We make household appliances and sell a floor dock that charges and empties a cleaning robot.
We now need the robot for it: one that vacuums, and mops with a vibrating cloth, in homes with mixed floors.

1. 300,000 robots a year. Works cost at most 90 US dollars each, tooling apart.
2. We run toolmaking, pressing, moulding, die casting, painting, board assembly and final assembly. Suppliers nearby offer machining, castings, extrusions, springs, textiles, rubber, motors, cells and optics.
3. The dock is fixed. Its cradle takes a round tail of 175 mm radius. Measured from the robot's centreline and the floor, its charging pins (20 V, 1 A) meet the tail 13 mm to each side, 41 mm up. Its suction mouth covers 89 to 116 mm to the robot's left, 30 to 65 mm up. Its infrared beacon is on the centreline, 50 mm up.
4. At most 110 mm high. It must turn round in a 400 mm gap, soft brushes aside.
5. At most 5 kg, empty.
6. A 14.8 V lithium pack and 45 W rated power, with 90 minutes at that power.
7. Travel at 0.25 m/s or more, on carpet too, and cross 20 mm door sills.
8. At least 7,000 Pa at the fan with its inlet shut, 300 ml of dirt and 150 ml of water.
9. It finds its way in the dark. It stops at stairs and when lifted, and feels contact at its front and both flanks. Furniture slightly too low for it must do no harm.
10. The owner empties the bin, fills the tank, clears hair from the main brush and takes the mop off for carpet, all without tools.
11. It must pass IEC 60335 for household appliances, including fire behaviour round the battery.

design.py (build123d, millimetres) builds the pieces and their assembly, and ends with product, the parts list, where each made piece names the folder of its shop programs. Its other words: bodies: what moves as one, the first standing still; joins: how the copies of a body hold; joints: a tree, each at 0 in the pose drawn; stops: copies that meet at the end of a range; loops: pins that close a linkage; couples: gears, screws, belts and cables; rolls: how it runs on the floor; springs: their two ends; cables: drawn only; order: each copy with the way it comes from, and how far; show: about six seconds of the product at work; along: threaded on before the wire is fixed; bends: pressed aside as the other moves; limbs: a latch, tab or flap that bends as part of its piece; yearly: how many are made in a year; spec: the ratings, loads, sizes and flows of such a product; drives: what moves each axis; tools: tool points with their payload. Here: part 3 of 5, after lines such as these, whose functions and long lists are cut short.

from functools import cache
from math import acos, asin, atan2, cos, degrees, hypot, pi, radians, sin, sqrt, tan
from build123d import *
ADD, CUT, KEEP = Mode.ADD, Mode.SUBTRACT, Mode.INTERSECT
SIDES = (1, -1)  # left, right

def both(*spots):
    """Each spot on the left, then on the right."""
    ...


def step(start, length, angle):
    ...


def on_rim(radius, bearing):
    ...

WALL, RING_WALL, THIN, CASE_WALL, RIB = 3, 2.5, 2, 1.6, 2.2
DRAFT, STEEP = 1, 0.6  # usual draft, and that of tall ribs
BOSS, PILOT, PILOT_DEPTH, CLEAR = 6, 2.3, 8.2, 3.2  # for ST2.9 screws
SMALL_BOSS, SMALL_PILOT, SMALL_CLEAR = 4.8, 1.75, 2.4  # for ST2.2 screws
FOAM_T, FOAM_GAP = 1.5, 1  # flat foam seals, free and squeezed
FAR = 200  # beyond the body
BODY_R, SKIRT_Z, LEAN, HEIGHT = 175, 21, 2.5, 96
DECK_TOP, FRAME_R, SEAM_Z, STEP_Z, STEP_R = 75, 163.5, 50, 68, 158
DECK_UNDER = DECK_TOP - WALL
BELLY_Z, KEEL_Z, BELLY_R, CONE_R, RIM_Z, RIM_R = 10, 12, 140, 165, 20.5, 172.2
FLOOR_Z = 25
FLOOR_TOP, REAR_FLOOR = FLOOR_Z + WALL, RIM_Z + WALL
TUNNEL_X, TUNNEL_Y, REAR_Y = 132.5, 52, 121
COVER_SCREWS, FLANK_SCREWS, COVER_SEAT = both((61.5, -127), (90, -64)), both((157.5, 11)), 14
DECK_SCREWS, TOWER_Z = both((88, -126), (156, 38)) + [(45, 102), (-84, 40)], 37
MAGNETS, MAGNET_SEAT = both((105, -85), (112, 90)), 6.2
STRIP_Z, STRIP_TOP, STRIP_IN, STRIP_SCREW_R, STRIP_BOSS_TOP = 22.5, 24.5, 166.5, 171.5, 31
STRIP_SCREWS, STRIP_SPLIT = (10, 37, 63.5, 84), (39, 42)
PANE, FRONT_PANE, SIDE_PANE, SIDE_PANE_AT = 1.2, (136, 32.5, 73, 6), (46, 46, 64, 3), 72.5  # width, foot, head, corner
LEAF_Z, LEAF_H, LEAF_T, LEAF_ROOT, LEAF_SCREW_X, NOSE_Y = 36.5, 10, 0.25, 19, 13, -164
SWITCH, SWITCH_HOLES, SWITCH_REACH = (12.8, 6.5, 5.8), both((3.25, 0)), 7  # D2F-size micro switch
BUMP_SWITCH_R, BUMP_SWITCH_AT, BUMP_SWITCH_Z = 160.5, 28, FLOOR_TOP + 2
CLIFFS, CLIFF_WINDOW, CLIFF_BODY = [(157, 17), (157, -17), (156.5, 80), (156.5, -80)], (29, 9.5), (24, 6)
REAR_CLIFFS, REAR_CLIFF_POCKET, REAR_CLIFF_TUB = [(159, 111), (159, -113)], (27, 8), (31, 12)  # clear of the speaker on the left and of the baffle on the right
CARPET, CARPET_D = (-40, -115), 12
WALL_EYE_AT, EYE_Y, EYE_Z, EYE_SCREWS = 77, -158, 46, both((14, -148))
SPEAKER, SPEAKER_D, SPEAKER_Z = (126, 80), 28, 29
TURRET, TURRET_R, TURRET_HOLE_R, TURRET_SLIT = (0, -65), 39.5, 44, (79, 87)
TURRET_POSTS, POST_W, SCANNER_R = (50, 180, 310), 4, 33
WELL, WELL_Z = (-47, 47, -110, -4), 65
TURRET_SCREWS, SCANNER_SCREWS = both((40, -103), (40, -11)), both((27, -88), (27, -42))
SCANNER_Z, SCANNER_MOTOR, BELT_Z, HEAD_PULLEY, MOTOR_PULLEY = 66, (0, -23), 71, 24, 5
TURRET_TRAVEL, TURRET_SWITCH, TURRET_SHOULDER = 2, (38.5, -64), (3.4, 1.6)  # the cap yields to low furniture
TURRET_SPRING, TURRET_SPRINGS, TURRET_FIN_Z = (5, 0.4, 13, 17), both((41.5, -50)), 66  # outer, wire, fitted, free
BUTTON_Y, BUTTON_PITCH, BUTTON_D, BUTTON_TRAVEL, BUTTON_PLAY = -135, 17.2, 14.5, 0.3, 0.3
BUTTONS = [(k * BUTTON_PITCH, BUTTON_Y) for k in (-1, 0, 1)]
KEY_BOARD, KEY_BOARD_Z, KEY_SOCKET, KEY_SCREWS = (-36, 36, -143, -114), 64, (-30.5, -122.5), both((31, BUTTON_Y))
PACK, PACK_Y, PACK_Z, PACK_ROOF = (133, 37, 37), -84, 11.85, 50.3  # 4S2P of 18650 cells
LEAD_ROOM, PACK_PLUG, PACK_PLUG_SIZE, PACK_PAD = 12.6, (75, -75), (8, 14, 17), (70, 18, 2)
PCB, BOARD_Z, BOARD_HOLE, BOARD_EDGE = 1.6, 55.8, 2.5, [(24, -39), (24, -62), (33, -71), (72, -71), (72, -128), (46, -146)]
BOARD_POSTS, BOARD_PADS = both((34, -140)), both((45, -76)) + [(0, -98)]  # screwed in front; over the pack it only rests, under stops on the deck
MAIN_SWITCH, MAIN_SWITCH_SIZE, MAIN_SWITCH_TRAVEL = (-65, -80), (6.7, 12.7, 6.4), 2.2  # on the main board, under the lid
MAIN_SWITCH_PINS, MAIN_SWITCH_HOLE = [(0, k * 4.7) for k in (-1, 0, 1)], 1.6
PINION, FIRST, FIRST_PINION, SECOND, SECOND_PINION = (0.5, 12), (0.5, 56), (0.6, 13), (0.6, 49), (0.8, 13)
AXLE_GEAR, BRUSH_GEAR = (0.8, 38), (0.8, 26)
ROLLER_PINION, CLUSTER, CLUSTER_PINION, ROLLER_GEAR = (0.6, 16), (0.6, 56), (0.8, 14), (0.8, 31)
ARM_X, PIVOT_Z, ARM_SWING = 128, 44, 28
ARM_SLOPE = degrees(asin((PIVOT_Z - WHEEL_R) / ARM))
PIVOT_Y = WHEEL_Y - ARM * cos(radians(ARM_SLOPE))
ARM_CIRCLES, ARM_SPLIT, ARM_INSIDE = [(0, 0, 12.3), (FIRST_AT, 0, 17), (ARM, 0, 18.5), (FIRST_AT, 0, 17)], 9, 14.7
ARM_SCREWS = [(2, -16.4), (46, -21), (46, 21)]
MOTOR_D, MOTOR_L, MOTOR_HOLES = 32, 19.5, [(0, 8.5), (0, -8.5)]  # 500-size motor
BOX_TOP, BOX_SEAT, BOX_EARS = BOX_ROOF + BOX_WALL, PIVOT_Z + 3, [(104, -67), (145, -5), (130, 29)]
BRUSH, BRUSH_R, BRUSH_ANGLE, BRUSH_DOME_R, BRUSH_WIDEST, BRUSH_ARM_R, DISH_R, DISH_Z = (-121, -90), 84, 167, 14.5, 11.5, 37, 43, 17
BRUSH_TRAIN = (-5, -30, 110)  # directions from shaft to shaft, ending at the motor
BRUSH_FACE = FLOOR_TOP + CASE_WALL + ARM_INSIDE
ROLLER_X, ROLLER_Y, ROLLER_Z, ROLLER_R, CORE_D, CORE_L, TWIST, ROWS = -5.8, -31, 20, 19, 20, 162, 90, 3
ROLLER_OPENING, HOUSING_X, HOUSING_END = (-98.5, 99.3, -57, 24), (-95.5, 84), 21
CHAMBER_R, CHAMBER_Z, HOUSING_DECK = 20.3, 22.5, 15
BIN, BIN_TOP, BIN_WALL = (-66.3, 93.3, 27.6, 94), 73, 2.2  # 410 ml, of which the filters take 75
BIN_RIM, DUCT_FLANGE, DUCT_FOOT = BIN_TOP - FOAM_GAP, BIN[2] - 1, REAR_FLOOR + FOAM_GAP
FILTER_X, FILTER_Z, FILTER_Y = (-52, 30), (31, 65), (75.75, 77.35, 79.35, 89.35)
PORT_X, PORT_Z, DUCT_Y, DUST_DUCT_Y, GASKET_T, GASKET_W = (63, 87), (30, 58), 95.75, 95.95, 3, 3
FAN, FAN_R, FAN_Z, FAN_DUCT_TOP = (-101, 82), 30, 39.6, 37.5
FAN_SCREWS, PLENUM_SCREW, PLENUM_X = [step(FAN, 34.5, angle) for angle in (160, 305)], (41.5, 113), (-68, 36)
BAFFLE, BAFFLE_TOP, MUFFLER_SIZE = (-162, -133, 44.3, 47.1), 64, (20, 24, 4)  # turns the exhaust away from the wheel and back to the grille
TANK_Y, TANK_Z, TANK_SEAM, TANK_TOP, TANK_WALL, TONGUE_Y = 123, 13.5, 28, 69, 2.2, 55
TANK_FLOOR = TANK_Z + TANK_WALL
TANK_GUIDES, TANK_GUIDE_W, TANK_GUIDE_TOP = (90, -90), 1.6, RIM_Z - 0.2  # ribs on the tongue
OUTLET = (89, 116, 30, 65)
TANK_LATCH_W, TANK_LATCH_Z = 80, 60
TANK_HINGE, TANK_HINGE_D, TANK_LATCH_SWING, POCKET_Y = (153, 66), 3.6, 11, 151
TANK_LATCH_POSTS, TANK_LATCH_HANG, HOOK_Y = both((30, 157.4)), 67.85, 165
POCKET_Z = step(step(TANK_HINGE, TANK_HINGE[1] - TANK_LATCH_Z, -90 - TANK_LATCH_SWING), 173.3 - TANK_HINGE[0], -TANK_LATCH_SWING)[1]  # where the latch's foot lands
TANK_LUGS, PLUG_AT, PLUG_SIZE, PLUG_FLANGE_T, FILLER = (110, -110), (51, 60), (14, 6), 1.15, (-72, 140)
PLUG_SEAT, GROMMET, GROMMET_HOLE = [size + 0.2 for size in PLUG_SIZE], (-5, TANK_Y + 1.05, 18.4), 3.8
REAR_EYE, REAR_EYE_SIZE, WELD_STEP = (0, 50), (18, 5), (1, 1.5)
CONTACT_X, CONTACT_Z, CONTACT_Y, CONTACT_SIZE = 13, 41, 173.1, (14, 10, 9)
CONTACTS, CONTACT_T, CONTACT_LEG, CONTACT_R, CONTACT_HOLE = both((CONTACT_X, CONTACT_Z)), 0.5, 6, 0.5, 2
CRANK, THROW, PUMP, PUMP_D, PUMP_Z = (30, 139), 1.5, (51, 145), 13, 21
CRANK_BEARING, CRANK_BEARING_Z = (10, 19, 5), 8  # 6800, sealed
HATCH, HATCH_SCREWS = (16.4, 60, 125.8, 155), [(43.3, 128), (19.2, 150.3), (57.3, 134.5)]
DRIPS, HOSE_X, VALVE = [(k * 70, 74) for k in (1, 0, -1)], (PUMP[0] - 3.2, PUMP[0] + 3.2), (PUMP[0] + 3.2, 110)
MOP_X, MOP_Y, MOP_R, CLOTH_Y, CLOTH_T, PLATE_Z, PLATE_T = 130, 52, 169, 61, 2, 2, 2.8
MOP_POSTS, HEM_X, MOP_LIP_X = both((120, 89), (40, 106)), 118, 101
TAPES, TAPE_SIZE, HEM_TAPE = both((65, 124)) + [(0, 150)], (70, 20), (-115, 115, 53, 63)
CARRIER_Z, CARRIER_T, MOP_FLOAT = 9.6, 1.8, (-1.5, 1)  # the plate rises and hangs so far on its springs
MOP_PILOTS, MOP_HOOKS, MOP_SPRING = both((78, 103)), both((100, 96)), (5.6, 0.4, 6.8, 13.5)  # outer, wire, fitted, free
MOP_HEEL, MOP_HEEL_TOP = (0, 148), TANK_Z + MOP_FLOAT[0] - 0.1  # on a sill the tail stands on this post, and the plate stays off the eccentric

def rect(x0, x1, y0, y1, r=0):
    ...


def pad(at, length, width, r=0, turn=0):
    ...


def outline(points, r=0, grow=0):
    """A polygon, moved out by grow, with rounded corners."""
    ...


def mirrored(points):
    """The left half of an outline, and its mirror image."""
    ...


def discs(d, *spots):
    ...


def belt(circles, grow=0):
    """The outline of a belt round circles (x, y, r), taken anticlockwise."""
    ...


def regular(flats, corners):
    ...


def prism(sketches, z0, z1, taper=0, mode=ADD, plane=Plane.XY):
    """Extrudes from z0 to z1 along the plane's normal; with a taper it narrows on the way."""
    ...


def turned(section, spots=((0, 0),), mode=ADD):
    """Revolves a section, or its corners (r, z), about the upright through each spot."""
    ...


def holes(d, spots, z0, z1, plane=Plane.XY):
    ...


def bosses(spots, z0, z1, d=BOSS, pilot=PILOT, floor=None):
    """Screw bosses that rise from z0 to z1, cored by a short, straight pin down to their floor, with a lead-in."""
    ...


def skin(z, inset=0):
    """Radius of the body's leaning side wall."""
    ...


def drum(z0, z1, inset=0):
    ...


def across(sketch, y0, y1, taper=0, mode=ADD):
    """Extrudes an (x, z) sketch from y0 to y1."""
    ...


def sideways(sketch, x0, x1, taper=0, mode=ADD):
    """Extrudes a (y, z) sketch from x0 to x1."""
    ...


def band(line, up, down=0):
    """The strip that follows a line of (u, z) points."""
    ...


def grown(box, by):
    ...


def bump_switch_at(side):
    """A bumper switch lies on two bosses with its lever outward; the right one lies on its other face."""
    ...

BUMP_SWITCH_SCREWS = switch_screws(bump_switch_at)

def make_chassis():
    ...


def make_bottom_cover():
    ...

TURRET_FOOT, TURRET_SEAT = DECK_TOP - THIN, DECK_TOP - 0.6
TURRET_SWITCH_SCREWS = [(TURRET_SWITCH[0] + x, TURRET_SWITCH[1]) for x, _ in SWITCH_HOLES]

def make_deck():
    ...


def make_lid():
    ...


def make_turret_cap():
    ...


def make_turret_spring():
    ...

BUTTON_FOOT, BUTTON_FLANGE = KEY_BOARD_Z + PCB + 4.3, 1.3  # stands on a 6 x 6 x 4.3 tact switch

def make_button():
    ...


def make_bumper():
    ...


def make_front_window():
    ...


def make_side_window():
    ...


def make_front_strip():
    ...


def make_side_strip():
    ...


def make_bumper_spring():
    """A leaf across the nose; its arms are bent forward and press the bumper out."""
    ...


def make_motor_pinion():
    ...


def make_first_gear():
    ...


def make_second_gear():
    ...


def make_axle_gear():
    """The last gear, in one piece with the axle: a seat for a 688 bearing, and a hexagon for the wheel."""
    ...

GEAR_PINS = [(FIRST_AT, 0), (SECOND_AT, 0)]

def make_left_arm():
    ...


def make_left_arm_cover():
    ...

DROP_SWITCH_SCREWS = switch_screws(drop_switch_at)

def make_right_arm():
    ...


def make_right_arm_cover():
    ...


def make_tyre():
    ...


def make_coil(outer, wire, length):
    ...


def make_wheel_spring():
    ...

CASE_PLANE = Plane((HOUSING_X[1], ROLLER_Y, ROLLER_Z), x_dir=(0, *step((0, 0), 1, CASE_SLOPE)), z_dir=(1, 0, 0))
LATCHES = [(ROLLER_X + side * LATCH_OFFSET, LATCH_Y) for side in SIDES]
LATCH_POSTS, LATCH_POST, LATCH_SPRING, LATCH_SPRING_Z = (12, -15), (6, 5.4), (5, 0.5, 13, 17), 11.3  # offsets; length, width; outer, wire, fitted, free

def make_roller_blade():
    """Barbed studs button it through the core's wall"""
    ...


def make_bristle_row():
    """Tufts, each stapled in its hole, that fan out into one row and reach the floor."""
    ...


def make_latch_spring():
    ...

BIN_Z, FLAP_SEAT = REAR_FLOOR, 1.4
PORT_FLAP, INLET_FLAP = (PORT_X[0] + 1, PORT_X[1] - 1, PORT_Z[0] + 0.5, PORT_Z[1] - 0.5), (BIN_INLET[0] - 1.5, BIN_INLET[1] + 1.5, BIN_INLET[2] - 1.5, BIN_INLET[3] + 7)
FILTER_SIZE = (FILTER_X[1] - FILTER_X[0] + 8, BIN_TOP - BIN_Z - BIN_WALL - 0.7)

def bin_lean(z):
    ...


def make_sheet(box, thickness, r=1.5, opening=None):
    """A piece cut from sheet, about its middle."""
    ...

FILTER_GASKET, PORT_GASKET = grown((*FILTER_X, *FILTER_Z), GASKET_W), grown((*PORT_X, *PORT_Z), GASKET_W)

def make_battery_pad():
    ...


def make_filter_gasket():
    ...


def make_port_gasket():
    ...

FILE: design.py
def make_muffler():
    """Open-celled; it lines the baffle beside the exhaust's way, and leaves the fan's outlet free."""
    return make_sheet((0, MUFFLER_SIZE[0], 0, MUFFLER_SIZE[1]), MUFFLER_SIZE[2], 2)


LOW_DUCT = [(PLENUM_X[0] + 8, DUCT_Y), (PLENUM_X[0] + 8, 118), (-92, 118), (-124, 98), (-124, 60), (-78, 60), (-72, DUCT_Y)]
PLENUM = (*PLENUM_X, DUCT_Y, LOW_DUCT[1][1])


def duct_ears():
    fan = [belt([(*spot, 3.5), (*step(FAN, 18, degrees(atan2(spot[1] - FAN[1], spot[0] - FAN[0]))), 8)]) for spot in FAN_SCREWS]
    return [*fan, belt([(*PLENUM_SCREW, 3.5), (PLENUM_X[1] - 3, PLENUM_SCREW[1] - 1, 4)])]


def make_air_duct():
    """Leads from the filter down and across to the fan's inlet; it stands on a gasket on the chassis' floor, which closes it."""
    plenum, ear = PLENUM, FAN_DUCT_TOP - THIN
    with BuildPart() as part:
        prism(rect(*plenum, 3), REAR_FLOOR, FILTER_Z[1] + 5, STEEP)
        prism(outline(LOW_DUCT, 3), REAR_FLOOR, FAN_DUCT_TOP, STEEP)
        prism(duct_ears(), ear, FAN_DUCT_TOP)
        with BuildPart():  # the wall under each ear is drafted the other way
            prism([rect(*grown(plenum, 0.3), 3.3), outline(LOW_DUCT, 3.3, 0.3)], ear, REAR_FLOOR, STEEP)
            prism(duct_ears(), ear, REAR_FLOOR, STEEP, KEEP)
        prism(discs(6, *FAN_SCREWS), FAN_DUCT_TOP, FAN_Z)
        prism(rect(*grown(plenum, -THIN), 1.5), REAR_FLOOR, FILTER_Z[1] + 3, STEEP, CUT)
        prism(outline(LOW_DUCT, 1.5, -THIN), REAR_FLOOR, ear, STEEP, CUT)
        prism([discs(30, FAN), discs(CLEAR, *FAN_SCREWS, PLENUM_SCREW)], ear, FAN_Z, mode=CUT)
        across(rect(*FILTER_X, *FILTER_Z, 2), DUCT_Y - 1, DUCT_Y + 4, mode=CUT)
        prism(rect(-FAR, FAR, 0, FAR), 0, DUCT_FOOT, mode=CUT)
    return part.part


def make_duct_gasket():
    with BuildPart() as part:
        prism([rect(*grown(PLENUM, 0.2), 3.2), outline(LOW_DUCT, 3.2, 0.2)], 0, FOAM_T)
        prism([rect(*grown(PLENUM, -THIN - 0.8), 1), outline(LOW_DUCT, 1, -THIN - 0.8)], 0, FOAM_T, mode=CUT)
    return part.part


def make_fan_seat():
    with BuildPart() as part:
        prism(discs(42), 0, GASKET_T)
        holes(30, [(0, 0)], 0, GASKET_T)
    return part.part


def make_dust_duct():
    """Joins the bin's port to the tank's dust channel."""
    port, front, wall = (*PORT_X, *PORT_Z), DUST_DUCT_Y, REAR_Y - 2.9
    with BuildPart() as part:
        across(rect(*PORT_GASKET, 3), front, front + THIN)
        across(rect(*grown(port, 2.5), 4.5), front + THIN, wall, STEEP)
        across(rect(*grown(port, 1.45), 3.45), wall, REAR_Y)
        across(rect(*grown(port, 0.3), 2.3), front, REAR_Y, STEEP, CUT)
    return part.part


# Tank and mop

TANK_PLAN = (-122, 122, TANK_Y, FAR)
TANK_BELLY = [(0, TANK_Z), (154, TANK_Z), (170, RIM_Z), (BODY_R, SKIRT_Z)]
TANK_INSIDE = [(0, TANK_FLOOR), (154.8, TANK_FLOOR), (169.6, RIM_Z + TANK_WALL), (BODY_R - 2.8, RIM_Z + TANK_WALL + 0.3)]
WATER = [(-FAR, 100), (13.6, 100), (13.6, 160), (-26, 160), (-26, FAR), (-FAR, FAR)]  # 180 ml
DRY_BAY = [(15.8, 100), (60.6, 100), (60.6, 136), (84.4, 148), (84.4, FAR), (-23.8, FAR), (-23.8, 162.2), (15.8, 162.2)]
DUST_BAY = [(62.2, 100), (FAR, 100), (FAR, FAR), (86, FAR), (86, 147), (62.2, 135)]
CRANK_SCREWS = [step(CRANK, 8.5, angle) for angle in (90, 270)]


def tank_bays(z0, z1):
    """Water, drive and dust lie in three bays; their walls meet at the weld."""
    prism([outline(bay) for bay in (WATER, DRY_BAY, DUST_BAY)], z0, z1, STEEP)
    prism(rect(*grown(TANK_PLAN, -TANK_WALL)), z0, z1, STEEP, KEEP)


def water_plan(grow):
    """The water bay at the seam."""
    return outline(WATER, grow=grow) & rect(*grown(TANK_PLAN, grow - TANK_WALL)) & discs(2 * skin(TANK_SEAM, TANK_WALL - grow))


def tank_floor(lift=0):
    """All that lies above the inside of the tank's floor."""
    return [(r, z + lift) for r, z in TANK_INSIDE] + [(BODY_R - 2.8, TANK_SEAM), (0, TANK_SEAM)]


def filler_tab(grow):
    """Outline of the tab that pulls the filler plug, about the plug's middle."""
    return belt([(0, 0, 3), (10 + 3 * grow, 0, 3)], grow)


@cache
def make_tank_base():
    with BuildPart() as part:
        turned(TANK_BELLY + [(skin(TANK_SEAM), TANK_SEAM), (0, TANK_SEAM)])
        prism(rect(*grown(TANK_PLAN, 0.15)), TANK_Z, TANK_SEAM, STEEP, KEEP)
        with BuildPart():  # the tongue reaches under the chassis and carries the mop
            turned(TANK_BELLY[:2] + [(160, TANK_Z + 6 * 7 / 16), (160, TANK_FLOOR + 6.4 * 7 / 16), *TANK_INSIDE[1::-1]])
            prism(rect(-TUNNEL_X + 1, TUNNEL_X - 1, TONGUE_Y, TANK_Y + 1, 5), TANK_Z, TANK_SEAM, mode=KEEP)
        with BuildPart():  # two ribs with a lead-in bear under the chassis, so the tank can't tip on its lugs and sink off its latch
            sideways(outline([(TONGUE_Y, TANK_FLOOR), (TONGUE_Y + 5, TANK_GUIDE_TOP), (TONGUE_Y + 15, TANK_GUIDE_TOP), (TANK_Y + 1, TANK_GUIDE_TOP - 1), (TANK_Y + 1, TANK_FLOOR)]), -TUNNEL_X, TUNNEL_X)
            prism([rect(x - TANK_GUIDE_W / 2, x + TANK_GUIDE_W / 2, 0, FAR) for x in TANK_GUIDES], TANK_FLOOR, RIM_Z, STEEP, KEEP)
        with BuildPart(mode=CUT):
            tank_bays(TANK_SEAM, TANK_Z)
            turned(TANK_INSIDE + [(skin(TANK_SEAM, TANK_WALL), TANK_SEAM), (0, TANK_SEAM)], mode=KEEP)

        # The weld's step round the water, as welded: a ridge on its tip melts until the rims meet, so no height is lost
        prism(water_plan(WELD_STEP[0]) - water_plan(0), TANK_SEAM, TANK_SEAM + WELD_STEP[1])

        # Hatch of the drive bay with its bosses, the hoses' ways, and the slots of the mop
        prism(rect(*HATCH, 1.5), TANK_Z, TANK_SEAM - 5, STEEP, CUT)
        walls = [(HATCH_SCREWS[0][0], TANK_Y + 1.6), (HATCH[0] - 1.2, HATCH_SCREWS[1][1]), (HATCH[1] + 1.2, HATCH_SCREWS[2][1])]
        prism([belt([(*spot, SMALL_BOSS / 2), (*wall, 0.9)]) for spot, wall in zip(HATCH_SCREWS, walls)], TANK_FLOOR, TANK_FLOOR + 6, STEEP)
        holes(SMALL_PILOT, HATCH_SCREWS, TANK_FLOOR, TANK_FLOOR + 6)
        prism([pad((x, TANK_Y + 1), 3.4, 6) for x in HOSE_X], TANK_SEAM, TANK_FLOOR, DRAFT, CUT)
        across(discs(GROMMET_HOLE, GROMMET[::2]), TANK_Y - 1, TANK_Y + 3, mode=CUT)
        slots = [pad(spot, 5.6 + 2 * THROW + 0.8, 5.9, 2.9) for spot in MOP_POSTS] + [pad(spot, 6 + 2 * THROW, 6, 2.9) for spot in MOP_PILOTS] + [pad(spot, 6 + 2 * THROW, 10, 1) for spot in MOP_HOOKS]
        prism([discs(3.1, *DRIPS), *slots], TANK_Z, TANK_FLOOR, mode=CUT)
    return part.part

def make_drive_plate():
    """Closes the drive bay from below, after the weld, and carries the mop's motor and the pump"""
    r = PUMP_D / 2
    with BuildPart() as part:
        turned(TANK_BELLY[:3] + TANK_INSIDE[2::-1])
        prism(rect(*grown(HATCH, -0.15), 1.5), TANK_Z, TANK_SEAM, STEEP, KEEP)
        with BuildPart():  # the pump's seat
            turned([(r - 1.1, TANK_Z), (r + 1.5, TANK_Z), (r + 1.3, PUMP_Z + 3), (r + 0.12, PUMP_Z + 3), (r + 0.08, PUMP_Z), (r - 1, PUMP_Z)], [PUMP])
            turned(tank_floor(), mode=KEEP)
        prism([discs(7.2, CRANK), discs(SMALL_CLEAR, *HATCH_SCREWS)], TANK_Z, TANK_FLOOR, mode=CUT)
        turned([(0, TANK_Z), (3.4, TANK_Z), (1.6, TANK_Z + 1.8), (1.6, TANK_FLOOR), (0, TANK_FLOOR)], CRANK_SCREWS, CUT)
    return part.part


def outlet_outline(grow=0):
    return rect(*grown(OUTLET, grow), 2.5 + grow)


def tank_windows():
    return [rect(PORT_X[0] + 1, PORT_X[1], PORT_Z[0] + 1, PORT_Z[1], 2), pad(PLUG_AT, *PLUG_SEAT)]


def contact_seats():
    return [pad(spot, CONTACT_SIZE[0] + 0.4, CONTACT_SIZE[2] + 0.4) for spot in CONTACTS]


def rear_eye_window():
    return pad(REAR_EYE, *[size + 0.2 for size in REAR_EYE_SIZE], 1.1)


@cache
def make_tank_shell():
    pocket, pocket_z = (-TANK_LATCH_W / 2 - 0.6, TANK_LATCH_W / 2 + 0.6, POCKET_Y, FAR), POCKET_Z
    with BuildPart() as part:
        turned(drum(TANK_SEAM, TANK_TOP))
        prism(rect(*TANK_PLAN), TANK_SEAM, TANK_TOP, STEEP, KEEP)
        with BuildPart(mode=CUT):
            tank_bays(TANK_SEAM, TANK_TOP - TANK_WALL)
            turned(drum(TANK_SEAM, TANK_TOP, TANK_WALL), mode=KEEP)
            prism(Pos(0, -0.8) * rect(*grown(pocket, THIN)), TANK_TOP, pocket_z - THIN, STEEP, CUT)
            prism([discs(23, FILLER), Pos(*FILLER) * filler_tab(2.4)], TANK_TOP, TANK_TOP - 4.2, mode=CUT)
        prism(rect(*pocket), TANK_TOP, pocket_z, STEEP, CUT)
        bosses(TANK_LATCH_POSTS, pocket_z, TANK_LATCH_HANG, 5, SMALL_PILOT)
        prism([rect(x - 0.9, x + 0.9, POCKET_Y - 0.5, y - 1.8) for x, y in TANK_LATCH_POSTS], pocket_z, TANK_HINGE[1] - TANK_HINGE_D / 2 - 0.1, STEEP)  # saddles of the latch's hinge
        prism(discs(4.6, TANK_SPRING_AT[:2]), pocket_z, pocket_z + 2)
        prism(water_plan(WELD_STEP[0] + 0.2), TANK_SEAM, TANK_SEAM + WELD_STEP[1], mode=CUT)  # takes the base's step and its flash
        turned([(0, TANK_TOP), (9.5, TANK_TOP), (9.5, TANK_TOP - 2), (6.5, TANK_TOP - 2), (6.5, TANK_TOP - 5), (0, TANK_TOP - 5)], [FILLER], CUT)
        prism(Pos(*FILLER) * filler_tab(1.5), TANK_TOP, TANK_TOP - 2, mode=CUT)
        prism([rect(x - 6, x + 6, TANK_Y - 8, TANK_Y + 1, 1.5) for x in TANK_LUGS], TANK_SEAM, TANK_SEAM + 3)  # hang in the chassis' rear wall
        across(tank_windows(), TANK_Y - 1, TANK_Y + 4, mode=CUT)
        with BuildPart(mode=CUT):
            across(outlet_outline(0.3), TANK_Y + 1, FAR)
            turned(drum(TANK_SEAM, TANK_TOP, 1), mode=CUT)
        across(rect(OUTLET[0] + 2, OUTLET[1] - 3, OUTLET[2] + 2, OUTLET[3] - 7, 2), TANK_Y + 3.5, FAR, mode=CUT)
        across(contact_seats(), CONTACT_Y, FAR, mode=CUT)
        across(rear_eye_window(), CONTACT_Y - 4, FAR, mode=CUT)
        across([pad((x, z + way * (CONTACT_SIZE[2] / 2 - 0.6)), CONTACT_SIZE[1] + 0.6, 1.6) for x, z in CONTACTS for way in SIDES], CONTACT_Y - 4, FAR, mode=CUT)
        across(discs(CONTACT_HOLE - 0.1, *CONTACTS), CONTACT_Y, CONTACT_Y + CONTACT_T)
    return part.part


def make_dust_flap():
    """Rubber flap over the dust outlet, bonded along its top; the dock's suction lifts it."""
    with BuildPart() as part:
        across(outlet_outline(), TANK_Y, FAR)
        turned(drum(TANK_SEAM, TANK_TOP, -0.2), mode=KEEP)
        turned(drum(TANK_SEAM, TANK_TOP, 1), mode=CUT)
    return part.part


def make_filler_plug():
    """Its bead springs out under the tank's roof, and its vent lets air follow the water"""
    with BuildPart() as part:
        turned([(0, 0), (9.2, 0), (9.2, -2), (6.8, -2), (6.8, -4.3), (7.1, -4.9), (6.2, -7), (4.9, -7), (4.8, -2), (0, -2)])
        prism(filler_tab(0), 0, -1.5)
        holes(1.2, [(0, 0)], 0, -2)
    return part.part


TANK_LATCH_PLATE, TANK_SPRING_AT = (TANK_HINGE[1], TANK_HINGE[1] + TANK_HINGE_D / 2), (0, TANK_HINGE[0] + 9, POCKET_Z)
TANK_SPRING = (6, 0.5, round(TANK_HINGE[1] - POCKET_Z, 1), 16)  # outer, wire, fitted, free


def make_tank_latch():
    """A flap that is hinged along its front edge; pushed down anywhere on its ridge, it frees the hook from the deck."""
    half, top, (z0, z1) = TANK_LATCH_W / 2, DECK_UNDER - 0.3, TANK_LATCH_PLATE
    with BuildPart() as part:
        turned([(0, z0), (skin(z0, THIN), z0), (skin(TANK_LATCH_Z, THIN), TANK_LATCH_Z), (skin(TANK_LATCH_Z), TANK_LATCH_Z), (skin(65), 65), (skin(65, -1.5), 65), (skin(65, -1.4), z1), (skin(z1), z1), (skin(top), top),
                (skin(top, 1.6), top), (skin(z1, THIN), z1), (0, z1)])
        with BuildPart(mode=KEEP):
            for end in (top, TANK_LATCH_Z):
                prism(rect(-half, half, TANK_HINGE[0], FAR), z0, end, STEEP)
        prism([rect(x - 2.9, x + 2.9, TANK_HINGE[0], y + 3.1) for x, y in TANK_LATCH_POSTS], z0, z1, mode=CUT)
        sideways(discs(TANK_HINGE_D - 0.02, TANK_HINGE), 0.2 - half, half - 0.2)
        with BuildPart():  # the hook: two ribs with a ramp of 30 degrees
            sideways(outline([(HOOK_Y - 0.6 - (top - z1) / tan(radians(30)), z1), (HOOK_Y + 1.6, z1), (HOOK_Y, top), (HOOK_Y - 0.6, top)]), -12, 12)
            prism([pad((x, HOOK_Y), 2.6, 20) for x in (-8, 8)], z1, top, DRAFT, KEEP)
        prism(discs(4.4, TANK_SPRING_AT[:2]), z0, z0 - 2.5)
    return part.part


def make_tank_spring():
    return make_coil(*TANK_SPRING[:3])


def make_charging_contact():
    """A face that a peg locates in its seat, with two legs that are potted in the tank's wall and take the lead."""
    width, legs, height = CONTACT_SIZE
    t, half = CONTACT_T, height / 2
    with BuildPart() as part:
        with BuildSketch(Plane.YZ):
            Polygon((-half, 0), (half, 0), (half, CONTACT_LEG), (-half, CONTACT_LEG), align=None)
            fillet(vertices().group_by(Axis.Y)[0], CONTACT_R + t)
            with BuildSketch(mode=CUT):
                Polygon((t - half, t), (half - t, t), (half - t, CONTACT_LEG), (t - half, CONTACT_LEG), align=None)
                fillet(vertices().group_by(Axis.Y)[0], CONTACT_R)
        extrude(amount=legs / 2, both=True)
        prism(pad((0, 0), width, height - 4), 0, t)
        holes(CONTACT_HOLE, [(0, 0)], 0, t)
    return part.part


def mop_plan(front, grow=0):
    with BuildSketch() as sketch:
        Circle(MOP_R + grow)
        add(rect(-MOP_X - grow, MOP_X + grow, front - grow, FAR), mode=KEEP)
        fillet(sketch.vertices(), 12 + grow)
    return sketch.sketch


MOP_LIP, PLATE_TOP, CARRIER_TOP = [(40.5, 9), (44, 5.4), (47.5, 3.2), (MOP_Y - 1, PLATE_Z)], PLATE_Z + PLATE_T, CARRIER_Z + CARRIER_T
MOP_STOP, MOP_BARB, MOP_SPRING_SEAT = CARRIER_Z + MOP_FLOAT[0], CARRIER_TOP + MOP_FLOAT[1], PLATE_TOP + MOP_SPRING[2]
HOOK_W, HOOK_T, HOOK_BARB = 7, 1.2, 0.8
MOP_GUIDE_D, MOP_GUIDE_SLOT = 4.2, 0.8  # the left pilot drives the plate; the right one's hole is so much longer


def make_mop_hook_reliefs():
    """The gaps under the barbs of the plate's hooks."""
    with BuildPart() as part:
        prism([rect(x, x + side * 1.4, y - HOOK_W / 2 - 0.2, y + HOOK_W / 2 + 0.2) for side, (x, y) in zip(SIDES, MOP_HOOKS)], PLATE_Z, MOP_BARB - 0.3)
    return part.part


@cache
def make_mop_plate():
    """Pulled down, it comes off its carrier for dry cleaning. Cloth and hem lie flat on it, with their tapes in recesses."""
    top, front, (z0, z1) = PLATE_TOP, MOP_Y - 2, (PLATE_Z + 1, PLATE_Z + 2)
    with BuildPart() as part:
        prism(mop_plan(front), PLATE_Z, top + 2.5, 8)
        prism(mop_plan(front, -2.6), top, top + 2.5, mode=CUT)
        sideways(band(MOP_LIP, PLATE_T), -MOP_LIP_X, MOP_LIP_X)
        prism(rect(-HEM_X - 2, HEM_X + 2, MOP_Y, CLOTH_Y + 6.5), top, top + 1.5)
        prism(rect(-HEM_X - 0.3, HEM_X + 0.3, MOP_Y - 0.3, CLOTH_Y + 4.3, 1.5), PLATE_Z, z0, mode=CUT)
        prism(rect(*grown(HEM_TAPE, 0.3), 1.5), z0, z1, mode=CUT)
        prism([pad(spot, TAPE_SIZE[0] + 0.6, TAPE_SIZE[1] + 0.6, 1.5) for spot in TAPES], PLATE_Z, z0, mode=CUT)
        with BuildPart():  # ribs
            prism([rect(-FAR, FAR, y, y + 1.4) for y in (80, 117, 155)] + [rect(x - 0.7, x + 0.7, 0, FAR) for x in (-90, -55, -15, 55, 90)], top, top + 2.4)
            prism(mop_plan(front, -4), top, top + 2.4, mode=KEEP)
        for spots, z in ((MOP_POSTS[:2], MOP_STOP), ([MOP_HEEL], MOP_HEEL_TOP)):
            prism(discs(11, *spots), top, z, DRAFT)
            prism(discs(7.6, *spots), z, top, DRAFT, CUT)
        turned([(0, top), (2.45, top), (2.45, top + 1), (2, top + 1.4), (1.95, TANK_Z + 0.4), (1.3, TANK_Z + 1.1), (0, TANK_Z + 1.1)], MOP_PILOTS)  # pilots, which the springs grip
        prism(discs(1.8, *MOP_PILOTS), PLATE_Z, top + 3, STEEP, CUT)
        for side, (x, y) in zip(SIDES, MOP_HOOKS):  # hooks, with a slope under the barb
            hook = [(-HOOK_T - 0.1, top), (0, top), (0, MOP_BARB - 0.3), (HOOK_BARB, MOP_BARB + 0.5), (HOOK_BARB, MOP_BARB + 0.7), (-0.2, MOP_BARB + 2.4), (0.1 - HOOK_T, MOP_BARB + 2.4)]
            with BuildPart():
                across(outline([(x + side * u, z) for u, z in hook]), y - HOOK_W, y + HOOK_W)
                prism(pad((x, y), 6, HOOK_W), top, TANK_FLOOR, STEEP, KEEP)
        add(make_mop_hook_reliefs(), mode=CUT)
        prism([pad(spot, 10, 4, 1.9) for spot in DRIPS], PLATE_Z, top, mode=CUT)  # water passes to the cloth
    return part.part


def make_mop_carrier():
    """Slides under the tank's tongue, and stays there when the plate is off; the crank's bearing rolls in its yoke"""
    (x, y), slot = CRANK, CRANK_BEARING[1] + 0.15
    with BuildPart() as part:
        prism([outline(mirrored([(127, 82), (127, 98), (86, 114)]), 4), rect(x - slot / 2 - 5, x + slot / 2 + 5, 110, y + 15, 4)], CARRIER_Z, CARRIER_TOP)
        prism(pad(CRANK, slot + 3.6, 12), CARRIER_TOP, TANK_Z - 0.6)
        prism(pad(CRANK, slot, slot + 2 * THROW + 1, 4), CARRIER_Z, TANK_Z, mode=CUT)
        prism(discs(11, *MOP_POSTS), CARRIER_TOP, TANK_Z - 0.15, DRAFT)
        bosses(MOP_POSTS, TANK_Z - 0.15, TANK_FLOOR + 0.15, 5.6, floor=CARRIER_Z)
        prism(discs(7.2, *MOP_POSTS), CARRIER_Z, CARRIER_TOP, DRAFT, CUT)
        prism(discs(9.4, *MOP_PILOTS), CARRIER_TOP, TANK_Z - 0.4)
        turned([(0, CARRIER_Z), (3.4, CARRIER_Z), (3.05, MOP_SPRING_SEAT), (0, MOP_SPRING_SEAT)], MOP_PILOTS, CUT)
        left, (u, v) = MOP_PILOTS
        prism([discs(MOP_GUIDE_D, left), belt([(u + way * MOP_GUIDE_SLOT / 2, v, MOP_GUIDE_D / 2) for way in SIDES])], MOP_SPRING_SEAT, TANK_Z, mode=CUT)
        prism([rect(u + side * 0.3, u - side * 2.6, v - HOOK_W / 2 - 0.5, v + HOOK_W / 2 + 0.5) for side, (u, v) in zip(SIDES, MOP_HOOKS)], CARRIER_Z, CARRIER_TOP, mode=CUT)
    return part.part


def make_mop_spring():
    return make_coil(*MOP_SPRING[:3])


def make_eccentric():
    """Sits on the gear motor's 4 mm D shaft, and carries a ball bearing on its flange"""
    z, (bore, _, width) = CRANK_BEARING_Z, CRANK_BEARING
    with BuildPart() as part:
        turned([(0, z - 1), (bore / 2 + 1, z - 1), (bore / 2 + 1, z), (bore / 2 + 0.02, z), (bore / 2 + 0.02, z + width - 0.3), (bore / 2 - 0.3, z + width), (0, z + width)], [(0, THROW)])
        with BuildPart(mode=CUT):
            prism(discs(3.92), z - 1, TANK_Z)
            prism(rect(-3, 3, -3, 1.47), z - 1, TANK_Z, mode=KEEP)
        prism(pad((0, 4), 3.6, 1.6, 0.7), z - 1, z + 3, mode=CUT)
    return part.part


def make_cloth():
    """The plate's weight and its two springs press it on the floor with 4 N."""
    with BuildPart() as part:
        prism(mop_plan(CLOTH_Y), 0, CLOTH_T)
    return part.part


def make_hem():
    return make_sheet((-HEM_X, HEM_X, MOP_Y, CLOTH_Y + 4), 1)


# Boards

def make_main_board():
    with BuildPart() as part:
        prism(outline(mirrored(BOARD_EDGE)), 0, PCB)
        holes(BOARD_HOLE, BOARD_POSTS, 0, PCB)
        prism(Pos(*MAIN_SWITCH) * discs(MAIN_SWITCH_HOLE, *MAIN_SWITCH_PINS), 0, PCB, mode=CUT)
    return part.part


def make_key_board():
    with BuildPart() as part:
        prism(rect(*KEY_BOARD), 0, PCB)
        holes(BOARD_HOLE, KEY_SCREWS, 0, PCB)
    return part.part


# Bought parts

def make_screw(d, length, head, high):
    with BuildPart() as part:
        turned([(0, -length), (d / 4, -length), (d / 2, d / 3 - length), (d / 2, 0), (head / 2, 0), (head / 2, high / 2), (head / 3, high), (0, high)])
        prism([pad((0, 0), head / 2, d / 5, turn=turn) for turn in (0, 90)], high / 2, high, mode=CUT)
    return part.part


def make_ring(bore, outer, z0, z1):
    with BuildPart() as part:
        prism(discs(outer), z0, z1)
        if bore:
            holes(bore, [(0, 0)], z0, z1)
    return part.part


def make_clip():
    with BuildPart() as part:
        add(make_ring(3.2, 7, 0, 0.6))
        prism(rect(0, 4, -1.35, 1.35), 0, 0.6, mode=CUT)
    return part.part


def make_motor(d, length, boss, boss_h, shaft, screw, spots):
    """A can motor: its face lies on z = 0 and the can below, with two terminals at the tail."""
    with BuildPart() as part:
        turned([(shaft / 2 + 0.05, -length), (d / 2 - 0.6, -length), (d / 2, 0.6 - length), (d / 2, -0.6), (d / 2 - 0.6, 0), (boss / 2, 0), (boss / 2, boss_h), (shaft / 2 + 0.05, boss_h)])
        prism([pad((0, side * (d / 2 - 3.5)), 2, 0.6) for side in SIDES], -length, -length - 1.5)
        holes(screw, spots, -4.5, 0)
    return part.part


def make_motor_shaft(d, tail, nose, disc=0):
    with BuildPart() as part:
        prism(discs(d), tail, nose)
        if disc:  # eight-pole magnet of the encoder
            prism(discs(disc), tail, tail + 2)
    return part.part


def make_wheel_motor():
    with BuildPart() as part:
        add(make_motor(MOTOR_D, MOTOR_L, 6.5, 1.4, 2, 2, MOTOR_HOLES))
        add(make_ring(4, 28, -MOTOR_L - 2.5, -MOTOR_L - 1.5))  # Hall board
        prism(pad((10, 0), 4, 12), -MOTOR_L - 2.5, -MOTOR_L - 6)  # its socket
    return part.part


def make_gear_motor_shaft():
    with BuildPart() as part:
        prism(discs(4), -10, TANK_FLOOR - CRANK_BEARING_Z + 0.7)
        prism(rect(-3, 3, 1.5, 3), 2.4, 12, mode=CUT)
    return part.part


def make_fan():
    """Blower with its inlet below, the outlet toward -x, two rubber-bushed ears and the driver on top."""
    with BuildPart() as part:
        prism([discs(2 * FAN_R), rect(-FAN_R - 8, 0, -FAN_R, -12)], 0, 20)
        prism([belt([(x - FAN[0], y - FAN[1], 3.5), (0, 0, 10)]) for x, y in FAN_SCREWS], 0, 2)
        turned([(0, 20), (22, 20), (17, 28), (0, 28)])
        prism(regular(20, 3), 28, 29.6)
        prism([discs(2 * FAN_R - 4), rect(-FAN_R - 8, 0, 2 - FAN_R, -14)], 2, 18, mode=CUT)
        prism([discs(26), discs(CLEAR, *[(x - FAN[0], y - FAN[1]) for x, y in FAN_SCREWS])], 0, 2, mode=CUT)
        holes(3.1, [(0, 0)], 18, 27)
    return part.part


def make_impeller():
    with BuildPart() as part:
        prism(discs(50), 14.5, 16)
        prism([pad(step((0, 0), 17.5, 40 * k), 16, 1, turn=40 * k + 40) for k in range(9)], 5, 14.5)
        add(make_ring(24, 50, 4, 5))
        prism(discs(3), 12, 26.9)
    return part.part


SCANNER_PULLEY_AT, SCANNER_SEAT = (0, SCANNER_MOTOR[1] - TURRET[1]), SCANNER_Z + THIN


def make_scanner():
    """Base of the laser scanner, with its motor hanging behind."""
    screws = [(x, y - TURRET[1]) for x, y in SCANNER_SCREWS]
    with BuildPart() as part:
        prism([belt([(0, 0, 29), (*SCANNER_PULLEY_AT, 14)]), *[belt([(*spot, 3.2), (0, 0, 12)]) for spot in screws]], SCANNER_Z, SCANNER_Z + WALL)
        holes(4.6, screws, SCANNER_SEAT, SCANNER_Z + WALL)
        prism(discs(24.4, SCANNER_PULLEY_AT), SCANNER_Z, SCANNER_Z - 11)
        prism(discs(20), SCANNER_Z, SCANNER_Z + 10)
        holes(SMALL_CLEAR, screws, SCANNER_Z, SCANNER_Z + WALL)
        holes(2.1, [SCANNER_PULLEY_AT], SCANNER_Z - 6, SCANNER_Z + WALL)
    return part.part


def make_scanner_head():
    foot, top = SCANNER_Z + WALL + 0.1, HEIGHT - 4
    with BuildPart() as part:
        turned([(10.05, foot), (HEAD_PULLEY + 1, foot), (HEAD_PULLEY + 1, BELT_Z - 1.2), (HEAD_PULLEY, BELT_Z - 1), (HEAD_PULLEY, BELT_Z + 1), (HEAD_PULLEY + 1, BELT_Z + 1.2), (HEAD_PULLEY + 1, BELT_Z + 3), (SCANNER_R, BELT_Z + 5), (SCANNER_R, top - 1), (SCANNER_R - 1, top), (0, top),
                (0, SCANNER_Z + 10.1), (10.05, SCANNER_Z + 10.1)])
        sideways(pad((0, 83.5), 17, 7.5, 3.5), SCANNER_R - 3, FAR, mode=CUT)  # laser and lens
    return part.part


def make_scanner_pulley():
    with BuildPart() as part:
        turned([(0, SCANNER_Z - 5.9), (1, SCANNER_Z - 5.9), (1, BELT_Z - 1.8), (MOTOR_PULLEY + 1, BELT_Z - 1.8), (MOTOR_PULLEY + 1, BELT_Z - 1.2), (MOTOR_PULLEY, BELT_Z - 1), (MOTOR_PULLEY, BELT_Z + 1), (MOTOR_PULLEY + 1, BELT_Z + 1.2), (MOTOR_PULLEY + 1, BELT_Z + 1.6), (0, BELT_Z + 1.6)])
    return part.part


def make_scanner_belt():
    pulleys = [(0, 0, HEAD_PULLEY), (*SCANNER_PULLEY_AT, MOTOR_PULLEY)]
    with BuildPart() as part:
        prism(belt(pulleys, 1.5), BELT_Z - 0.75, BELT_Z + 0.75)
        prism(belt(pulleys), BELT_Z - 1, BELT_Z + 1, mode=CUT)
    return part.part


def make_filter():
    """Pleats in a frame, whose back carries the gasket; its pull tab lies over the other layers and hangs in the bin."""
    width, height = FILTER_SIZE
    middle = BIN_Z + BIN_WALL + height / 2
    with BuildPart() as part:
        prism(pad((0, 0), width, height, 1.5), 0, FILTER_Y[3] - FILTER_Y[2])
        across([outline([(x - 1.6, 0), (x + 1.6, 0), (x, 8.5)]) for x in range(-38, 39, 4)], FILTER_Z[0] - middle, FILTER_Z[1] - middle, mode=CUT)
        top, end = height / 2, FILTER_Y[3] - FILTER_Y[0] + 3.5
        sideways(outline([(top, 2), (top, 10), (top + 0.1, 10), (top + 0.1, end - 0.4), (top - 14, end - 0.4), (top - 14, end), (top + 0.5, end), (top + 0.5, 2)]), -36, -16)
    return part.part


def make_filter_mesh():
    """Its frame is a wedge that fills the pocket's draft and presses the layers onto the gasket."""
    (width, height), thick = FILTER_SIZE, FILTER_Y[1] - FILTER_Y[0]
    with BuildPart() as part:
        sideways(outline([(-height / 2, 0), (height / 2, 0), (height / 2, thick + height * tan(radians(STEEP))), (-height / 2, thick)]), -width / 2, width / 2)
    return part.part


def make_pack():
    with BuildPart() as part:
        sideways(pad((0, PACK[2] / 2), *PACK[1:], 9), -PACK[0] / 2, PACK[0] / 2)
    return part.part


def make_pack_connector():
    """A panel socket with its flange on z = 0, and the pack's plug latched into it from below."""
    width, length, depth = PACK_PLUG_SIZE
    with BuildPart() as part:
        prism(pad((0, 0), width + 2, length + 2), 0, 1.2)
        prism(pad((0, 0), width, length), 0, -9)
        prism(pad((0, 0), width - 1.5, length - 1.5), -9, -depth)
    return part.part


def make_grommet():
    """Drawn as it sits on the 2.5 hose, which widens its bore."""
    with BuildPart() as part:
        turned([(1.25, -2), (2.5, -2), (2.5, -1.2), (2.05, -1.2), (2.05, 1.25), (2.5, 1.25), (2.5, 2), (1.25, 2)])
    return part.part


def make_check_valve():
    """Its spring holds back ten times the full tank's head, so that water flows only while the pump runs."""
    with BuildPart() as part:
        across(pad((0, 1.9), 4.5, 3.8, 1), -5, 5)
        across(discs(1, (0, 1.7)), -5, 5, mode=CUT)
    return part.part


def make_rear_sensor():
    """Two eyes with a fin between them, which lead the robot backward into its dock."""
    with BuildPart() as part:
        across(pad(REAR_EYE, *REAR_EYE_SIZE, 1), CONTACT_Y - 5, CONTACT_Y)
        across([pad((x, REAR_EYE[1]), 5, 3, 1) for x in (-4, 4)], CONTACT_Y - 2, CONTACT_Y, mode=CUT)
    return part.part


def make_main_switch():
    with BuildPart() as part:
        prism(pad((0, 0), *MAIN_SWITCH_SIZE[:2]), 0, MAIN_SWITCH_SIZE[2])
        prism(pad((0, 0), 4.1, 4 + MAIN_SWITCH_TRAVEL), 3, MAIN_SWITCH_SIZE[2], mode=CUT)
    return part.part


def make_main_switch_knob():
    with BuildPart() as part:
        prism(pad((0, -MAIN_SWITCH_TRAVEL / 2), 4, 4), 3.05, DECK_TOP + 0.6 - BOARD_Z - PCB)
    return part.part


def make_shoulder_screw():
    d, length = TURRET_SHOULDER
    with BuildPart() as part:
        turned([(0, -5.5), (0.55, -5.5), (1.1, -4.8), (1.1, 0), (d / 2, 0), (d / 2, length), (2.9, length), (2.9, length + 1.2), (0, length + 1.2)])
        prism([pad((0, 0), 2.4, 0.5, turn=turn) for turn in (0, 90)], length + 0.3, length + 1.2, mode=CUT)
    return part.part


def make_countersunk_screw():
    with BuildPart() as part:
        turned([(0, -6), (1.2, -6), (1.5, -5.7), (1.5, -1.86), (3.36, 0), (0, 0)])
        prism(regular(2, 6), 0, -1.3, mode=CUT)
    return part.part


def make_switch():
    with BuildPart() as part:
        Box(*SWITCH)
        holes(2.1, SWITCH_HOLES, -3, 3)
    return part.part


def make_switch_lever(tip):
    with BuildPart() as part:
        prism(band([(-6, -3.25), (-4.5, -3.25), tip], 0, 0.3), -2, 2)
    return part.part


def make_cliff_sensor():
    """It stands on the chassis' floor, and a barbed leg at each end clips under it."""
    end = CLIFF_BODY[0] / 2 - 0.1
    with BuildPart() as part:
        prism(pad((0, 0), CLIFF_BODY[0] - 4.4, CLIFF_BODY[1] - 0.2), 0, WALL)
        prism(pad((0, 0), CLIFF_BODY[0] - 4.4, CLIFF_BODY[1] + 1.2), WALL, 11)
        across(outline(mirrored([(end - 1, 9), (end - 1, -1.6), (end, -1.6), (end + 0.6, -0.4), (end + 0.6, -0.05), (end, -0.05), (end, 11)])), -1.8, 1.8)
        prism([pad((side * 5, 0), 7, 4, 1.5) for side in SIDES], 0, 1, mode=CUT)
    return part.part


def make_carpet_sensor():
    with BuildPart() as part:
        turned([(0, COVER_SEAT + THIN + 0.3), (CARPET_D / 2, COVER_SEAT + THIN + 0.3), (CARPET_D / 2, FLOOR_TOP), (CARPET_D / 2 + 1, FLOOR_TOP), (CARPET_D / 2 + 1, FLOOR_TOP + 4), (0, FLOOR_TOP + 4)])
    return part.part


def make_wall_sensor():
    with BuildPart() as part:
        across(pad((0, 0), 14, 6), -FRAME_R - 0.2, -FRAME_R + 3.4)
        across(pad((0, 1), 17, 12, 1), -FRAME_R - 2.4, -FRAME_R - 0.2)
        across(pad((0, 0), 17, 10, 1), -FRAME_R + 3.4, -FRAME_R + 5.4)
        across(discs(4, *both((4, 3))), -FRAME_R - 3.4, -FRAME_R - 2.4)
    return part.part


def make_front_sensor():
    with BuildPart() as part:
        prism(rect(-29, 29, EYE_Y, EYE_Y + 5), EYE_Z, EYE_Z + 16)
        prism([rect(x - 3.5, x + 3.5, EYE_Y + 4, y + 3.5, 1) for x, y in EYE_SCREWS], EYE_Z, EYE_Z + THIN)
        across(discs(5, *[(k * 11, EYE_Z + 9) for k in range(-2, 3)]), EYE_Y - 3, EYE_Y)
        holes(CLEAR, EYE_SCREWS, EYE_Z, EYE_Z + THIN)
    return part.part


def make_speaker():
    with BuildPart() as part:
        turned([(0, -4), (8, -4), (8, -1), (SPEAKER_D / 2 - 2, 0), (SPEAKER_D / 2, 0), (SPEAKER_D / 2, 3), (SPEAKER_D / 2 - 1.5, 3), (4, 1), (0, 2)])
    return part.part


def make_pump():
    with BuildPart() as part:
        prism(discs(PUMP_D), 0, 22)
        prism(discs(2.6, *both((3.2, 0))), 22, 25)
    return part.part


def make_drip_nozzle():
    with BuildPart() as part:
        prism(discs(3), -TANK_WALL - 1, 0)
        prism(pad((0, 0), 8, 4.5, 1), 0, 3.8)
        holes(1, [(0, 0)], -TANK_WALL - 1, 2)
    return part.part


def make_connector():
    """Half of the tank's sprung connector: its face lies on y = 0 and its body toward +y."""
    with BuildPart() as part:
        across(pad((0, 0), PLUG_SIZE[0] + 2, PLUG_SIZE[1] + 2), 0, PLUG_FLANGE_T)
        across(pad((0, 0), *PLUG_SIZE), PLUG_FLANGE_T, 6)
    return part.part


def make_tact_switch():
    with BuildPart() as part:
        prism(pad((0, 0), 6, 6), 0, 3.4)
        holes(3.6, [(0, 0)], 2, 3.4)
    return part.part


# Places

FLIP = Rot(180, 0, 0)
TO_FRONT, TO_REAR, TO_LEFT = Rot(90, 0, 0), Rot(-90, 0, 0), Rot(0, 90, 0)  # where a piece's z then points


def meshed(phase, driver, driven, direction=0):
    """The angle of a gear that meshes with one at that phase, in that direction from it."""
    return direction + 180 + (180 - (phase - direction) * driver[1]) / driven[1]


def arm_at(side):
    return Location(Plane((side * ARM_X, PIVOT_Y, PIVOT_Z), x_dir=(0, *step((0, 0), 1, -ARM_SLOPE)), z_dir=(1, 0, 0)))

def in_arm(side, x, y, z, turn=0):
    return arm_at(side) * (Pos() if side > 0 else FLIP) * Pos(x, side * y, z) * Rot(0, 0, turn)


def in_brush(spot, depth, turn=0):
    return Pos(*spot, BRUSH_FACE - depth) * Rot(0, 0, turn) * FLIP


def in_case(x, y, z, turn=0):
    return Location(CASE_PLANE) * Pos(x, y, z) * Rot(0, 0, turn)


def on_roller(x, turn=0):
    return in_case(0, 0, x - HOUSING_X[1], ROLLER_TURN + turn)


def upright(box, y, lean=0):
    """Stands a sheet on an (x, z) box, with its back at y."""
    return Pos((box[0] + box[1]) / 2, y, (box[2] + box[3]) / 2) * Rot(90 - lean, 0, 0)


def at(spots, z, turn=Pos()):
    return [Pos(*spot, z) * turn for spot in spots]


FIRST_TURN = meshed(0, PINION, FIRST)
SECOND_TURN = meshed(FIRST_TURN, FIRST_PINION, SECOND)
AXLE_TURN = meshed(SECOND_TURN, SECOND_PINION, AXLE_GEAR)
BRUSH_SECOND_TURN = meshed(BRUSH_ANGLE, BRUSH_GEAR, SECOND_PINION, BRUSH_TRAIN[0])
BRUSH_FIRST_TURN = meshed(BRUSH_SECOND_TURN, SECOND, FIRST_PINION, BRUSH_TRAIN[1])
BRUSH_PINION_TURN = meshed(BRUSH_FIRST_TURN, FIRST, PINION, BRUSH_TRAIN[2])
ROLLER_TURN = 62
CLUSTER_TURN = meshed(ROLLER_TURN, ROLLER_GEAR, CLUSTER_PINION)
ROLLER_PINION_TURN = meshed(CLUSTER_TURN, CLUSTER, ROLLER_PINION)
CORE_ENDS = (ROLLER_X + CORE_L / 2, ROLLER_X - CORE_L / 2)
FILTER_BOX = (FILTER_X[0] - 4, FILTER_X[1] + 4, BIN_Z + BIN_WALL, BIN_Z + BIN_WALL + FILTER_SIZE[1])
PLUG_Y, MUFFLER = REAR_Y + PLUG_FLANGE_T, (-151, BAFFLE[3] - (FAN_Z + 10 - KEEL_Z) * tan(radians(STEEP)), FAN_Z + 10)
INLET_FLAP_Y, PORT_FLAP_Y = BIN[2] + BIN_WALL + bin_lean(sum(INLET_FLAP[2:]) / 2) + 1, BIN[3] - FLAP_SEAT + 1
STRIP_SPOTS = both(*[on_rim(STRIP_SCREW_R, bearing) for bearing in STRIP_SCREWS])
STRIP_MID, KEY_TOP, MOP_HANG = (STRIP_Z + STRIP_TOP) / 2, KEY_BOARD_Z + PCB, TANK_FLOOR + 0.15
LATCH_SCREWS = [(x + side * u, y) for side, (x, y) in zip(SIDES, LATCHES) for u in LATCH_POSTS]
LATCH_HANG, TURRET_SPRING_Z, HEM_TAPE_AT = HOUSING_DECK + THIN + 0.15, WELL_Z + TURRET_SPRING[0] / 2 + 0.2, (0, sum(HEM_TAPE[2:]) / 2)

if __name__ == "__main__":
    small, short = make_screw(2.2, 6.5, 4.2, 1.8), make_screw(2.2, 4.5, 4.2, 1.8)
    screw, stub, long = (make_screw(2.9, length, 5.5, 2.4) for length in (9.5, 6.5, 13))
    m2, m25, m3, washer = make_screw(2, 4, 4, 1.6), make_screw(2.5, 5, 5, 2.1), make_countersunk_screw(), make_ring(3.2, 7, 0, 0.5)
    wide_washer, shoulder_screw, turret_spring, mop_spring = make_ring(3.2, 9, 0, 0.8), make_shoulder_screw(), make_turret_spring(), make_mop_spring()
    pinion, first, second, axle = make_motor_pinion(), make_first_gear(), make_second_gear(), make_axle_gear()
    pin, magnet, tyre, coil = make_ring(0, 2, 0, 16), make_ring(0, 6, 0, 2), make_tyre(), make_wheel_spring()
    motor, rotor = make_wheel_motor(), make_motor_shaft(2, -MOTOR_L - 5.5, 5.4, 12)
    outer, inner = make_ring(10.6, 16, 0, 5), make_ring(8, 10.6, 0, 5)
    switch_screw, filter_gasket = make_screw(2, 10, 3.6, 1.4), make_filter_gasket()
    switch, bump_lever, drop_lever = make_switch(), make_switch_lever((13.5, -8.9)), make_switch_lever((SWITCH_REACH, -7.4))
    side_window, side_strip, cliff, wall_eye = make_side_window(), make_side_strip(), make_cliff_sensor(), make_wall_sensor()
    blade, bristles, latch_spring, gasket = make_roller_blade(), make_bristle_row(), make_latch_spring(), make_port_gasket()
    tact, plunger, contact, nozzle = make_tact_switch(), make_ring(0, 3.5, 2 + BUTTON_TRAVEL, 4.3), make_charging_contact(), make_drip_nozzle()
    tape, hem_tape, connector = make_sheet((0, TAPE_SIZE[0], 0, TAPE_SIZE[1]), 0.5), make_sheet(HEM_TAPE, 0.5), make_connector()

    assembly = Compound(children=[
        Pos() * make_chassis(),  # Chassis-1
        Pos() * make_bottom_cover(),  # Bottom cover-1
        Pos() * make_deck(),  # Deck-1
        Pos() * make_lid(),  # Lid-1
        *[place * magnet for place in at(MAGNETS, DECK_TOP - 2)],  # Deck magnet
        *[place * magnet for place in at(MAGNETS, DECK_TOP)],  # Lid magnet
        *[place * screw for place in at(DECK_SCREWS, TOWER_Z + THIN)],  # Deck screw
        *[place * screw for place in at(COVER_SCREWS, COVER_SEAT, FLIP) + at(FLANK_SCREWS, FLOOR_Z - THIN, FLIP)],  # Cover screw
        Pos(*TURRET) * make_turret_cap(),  # Turret cap-1
        *[place * shoulder_screw for place in at(TURRET_SCREWS, TURRET_FOOT)],  # Turret screw
        *[place * turret_spring for place in at(TURRET_SPRINGS, TURRET_SPRING_Z, TO_REAR)],  # Turret spring
        Pos(*TURRET_SWITCH, WELL_Z + SWITCH[2] / 2) * switch,  # Turret switch-1
        Pos(*TURRET_SWITCH, WELL_Z + SWITCH[2] / 2) * drop_lever,  # Turret switch lever-1
        Pos(*TURRET) * make_scanner(),  # Scanner base-1
        Pos(*TURRET) * make_scanner_head(),  # Scanner head-1
        Pos(*SCANNER_MOTOR) * make_scanner_pulley(),  # Scanner pulley-1
        Pos(*TURRET) * make_scanner_belt(),  # Scanner belt-1
        *[place * small for place in at(SCANNER_SCREWS, SCANNER_SEAT)],  # Scanner screw
        *[place * make_button() for place in at(BUTTONS, BUTTON_FOOT)],  # Button
        Pos(0, 0, KEY_BOARD_Z) * make_key_board(),  # Key board-1
        *[place * tact for place in at(BUTTONS, KEY_TOP)],  # Key switch
        *[place * plunger for place in at(BUTTONS, KEY_TOP)],  # Key plunger
        *[place * small for place in at(KEY_SCREWS, KEY_BOARD_Z, FLIP)],  # Key board screw
        Pos(0, 0, BOARD_Z) * make_main_board(),  # Main board-1
        Pos(*MAIN_SWITCH, BOARD_Z + PCB) * make_main_switch(),  # Main switch-1
        Pos(*MAIN_SWITCH, BOARD_Z + PCB) * make_main_switch_knob(),  # Main switch knob-1
        *[place * small for place in at(BOARD_POSTS, BOARD_Z + PCB)],  # Board screw
        Pos(0, PACK_Y, PACK_Z) * make_pack(),  # Battery-1
        Pos(0, PACK_Y, PACK_ROOF - PACK_PAD[2]) * make_battery_pad(),  # Battery pad-1
        Pos(*PACK_PLUG, PACK_ROOF + WALL) * make_pack_connector(),  # Battery connector-1

        Pos() * make_bumper(),  # Bumper-1
        Pos() * make_front_window(),  # Front window-1
        *[Rot(0, 0, side * SIDE_PANE_AT) * side_window for side in SIDES],  # Side window
        Pos(0, 0, STRIP_MID) * make_front_strip(),  # Front strip-1
        *[Pos(0, 0, STRIP_MID) * Rot(0, turn, 0) * side_strip for turn in (0, 180)],  # Side strip
        *[place * small for place in at(STRIP_SPOTS, STRIP_Z, FLIP)],  # Strip screw
        Pos(0, NOSE_Y, LEAF_Z) * make_bumper_spring(),  # Bumper spring-1
        *[Pos(side * LEAF_SCREW_X, NOSE_Y - LEAF_T, LEAF_Z) * TO_FRONT * short for side in SIDES],  # Spring screw
        *[bump_switch_at(side) * switch for side in SIDES],  # Bumper switch
        *[bump_switch_at(side) * bump_lever for side in SIDES],  # Bumper switch lever
        *[place * switch_screw for place in at(BUMP_SWITCH_SCREWS, BUMP_SWITCH_Z + SWITCH[2]) + at(DROP_SWITCH_SCREWS, BOX_TOP + SWITCH[2]) + at(TURRET_SWITCH_SCREWS, WELL_Z + SWITCH[2])],  # Switch screw
        *[Pos(*on_rim(*spot), FLOOR_Z) * Rot(0, 0, spot[1]) * cliff for spot in CLIFFS + REAR_CLIFFS],  # Cliff sensor
        *[Pos(0, 0, SEAM_Z) * Rot(0, 0, side * WALL_EYE_AT) * wall_eye for side in SIDES],  # Wall sensor
        Pos() * make_front_sensor(),  # Front sensor-1
        *[place * screw for place in at(EYE_SCREWS, EYE_Z + THIN)],  # Sensor screw
        Pos(*CARPET) * make_carpet_sensor(),  # Carpet sensor-1
        Pos(*SPEAKER, SPEAKER_Z) * make_speaker(),  # Speaker-1

        arm_at(1) * make_left_arm(),  # Left arm-1
        arm_at(-1) * make_right_arm(),  # Right arm-1
        arm_at(1) * make_left_arm_cover(),  # Left arm cover-1
        arm_at(-1) * make_right_arm_cover(),  # Right arm cover-1
        *[in_arm(side, *spot, ARM_SPLIT + THIN) * small for side in SIDES for spot in ARM_SCREWS],  # Arm screw
        *[in_arm(side, 0, 0, 0) * motor for side in SIDES],  # Wheel motor
        *[in_arm(side, 0, 0, 0) * rotor for side in SIDES],  # Wheel motor shaft
        *[in_arm(side, *spot, CASE_WALL) * m2 for side in SIDES for spot in MOTOR_HOLES],  # Motor screw
        *[in_arm(side, 0, 0, 2) * pinion for side in SIDES],  # Motor pinion
        *[in_arm(side, *spot, 0.15) * pin for side in SIDES for spot in GEAR_PINS],  # Gear pin
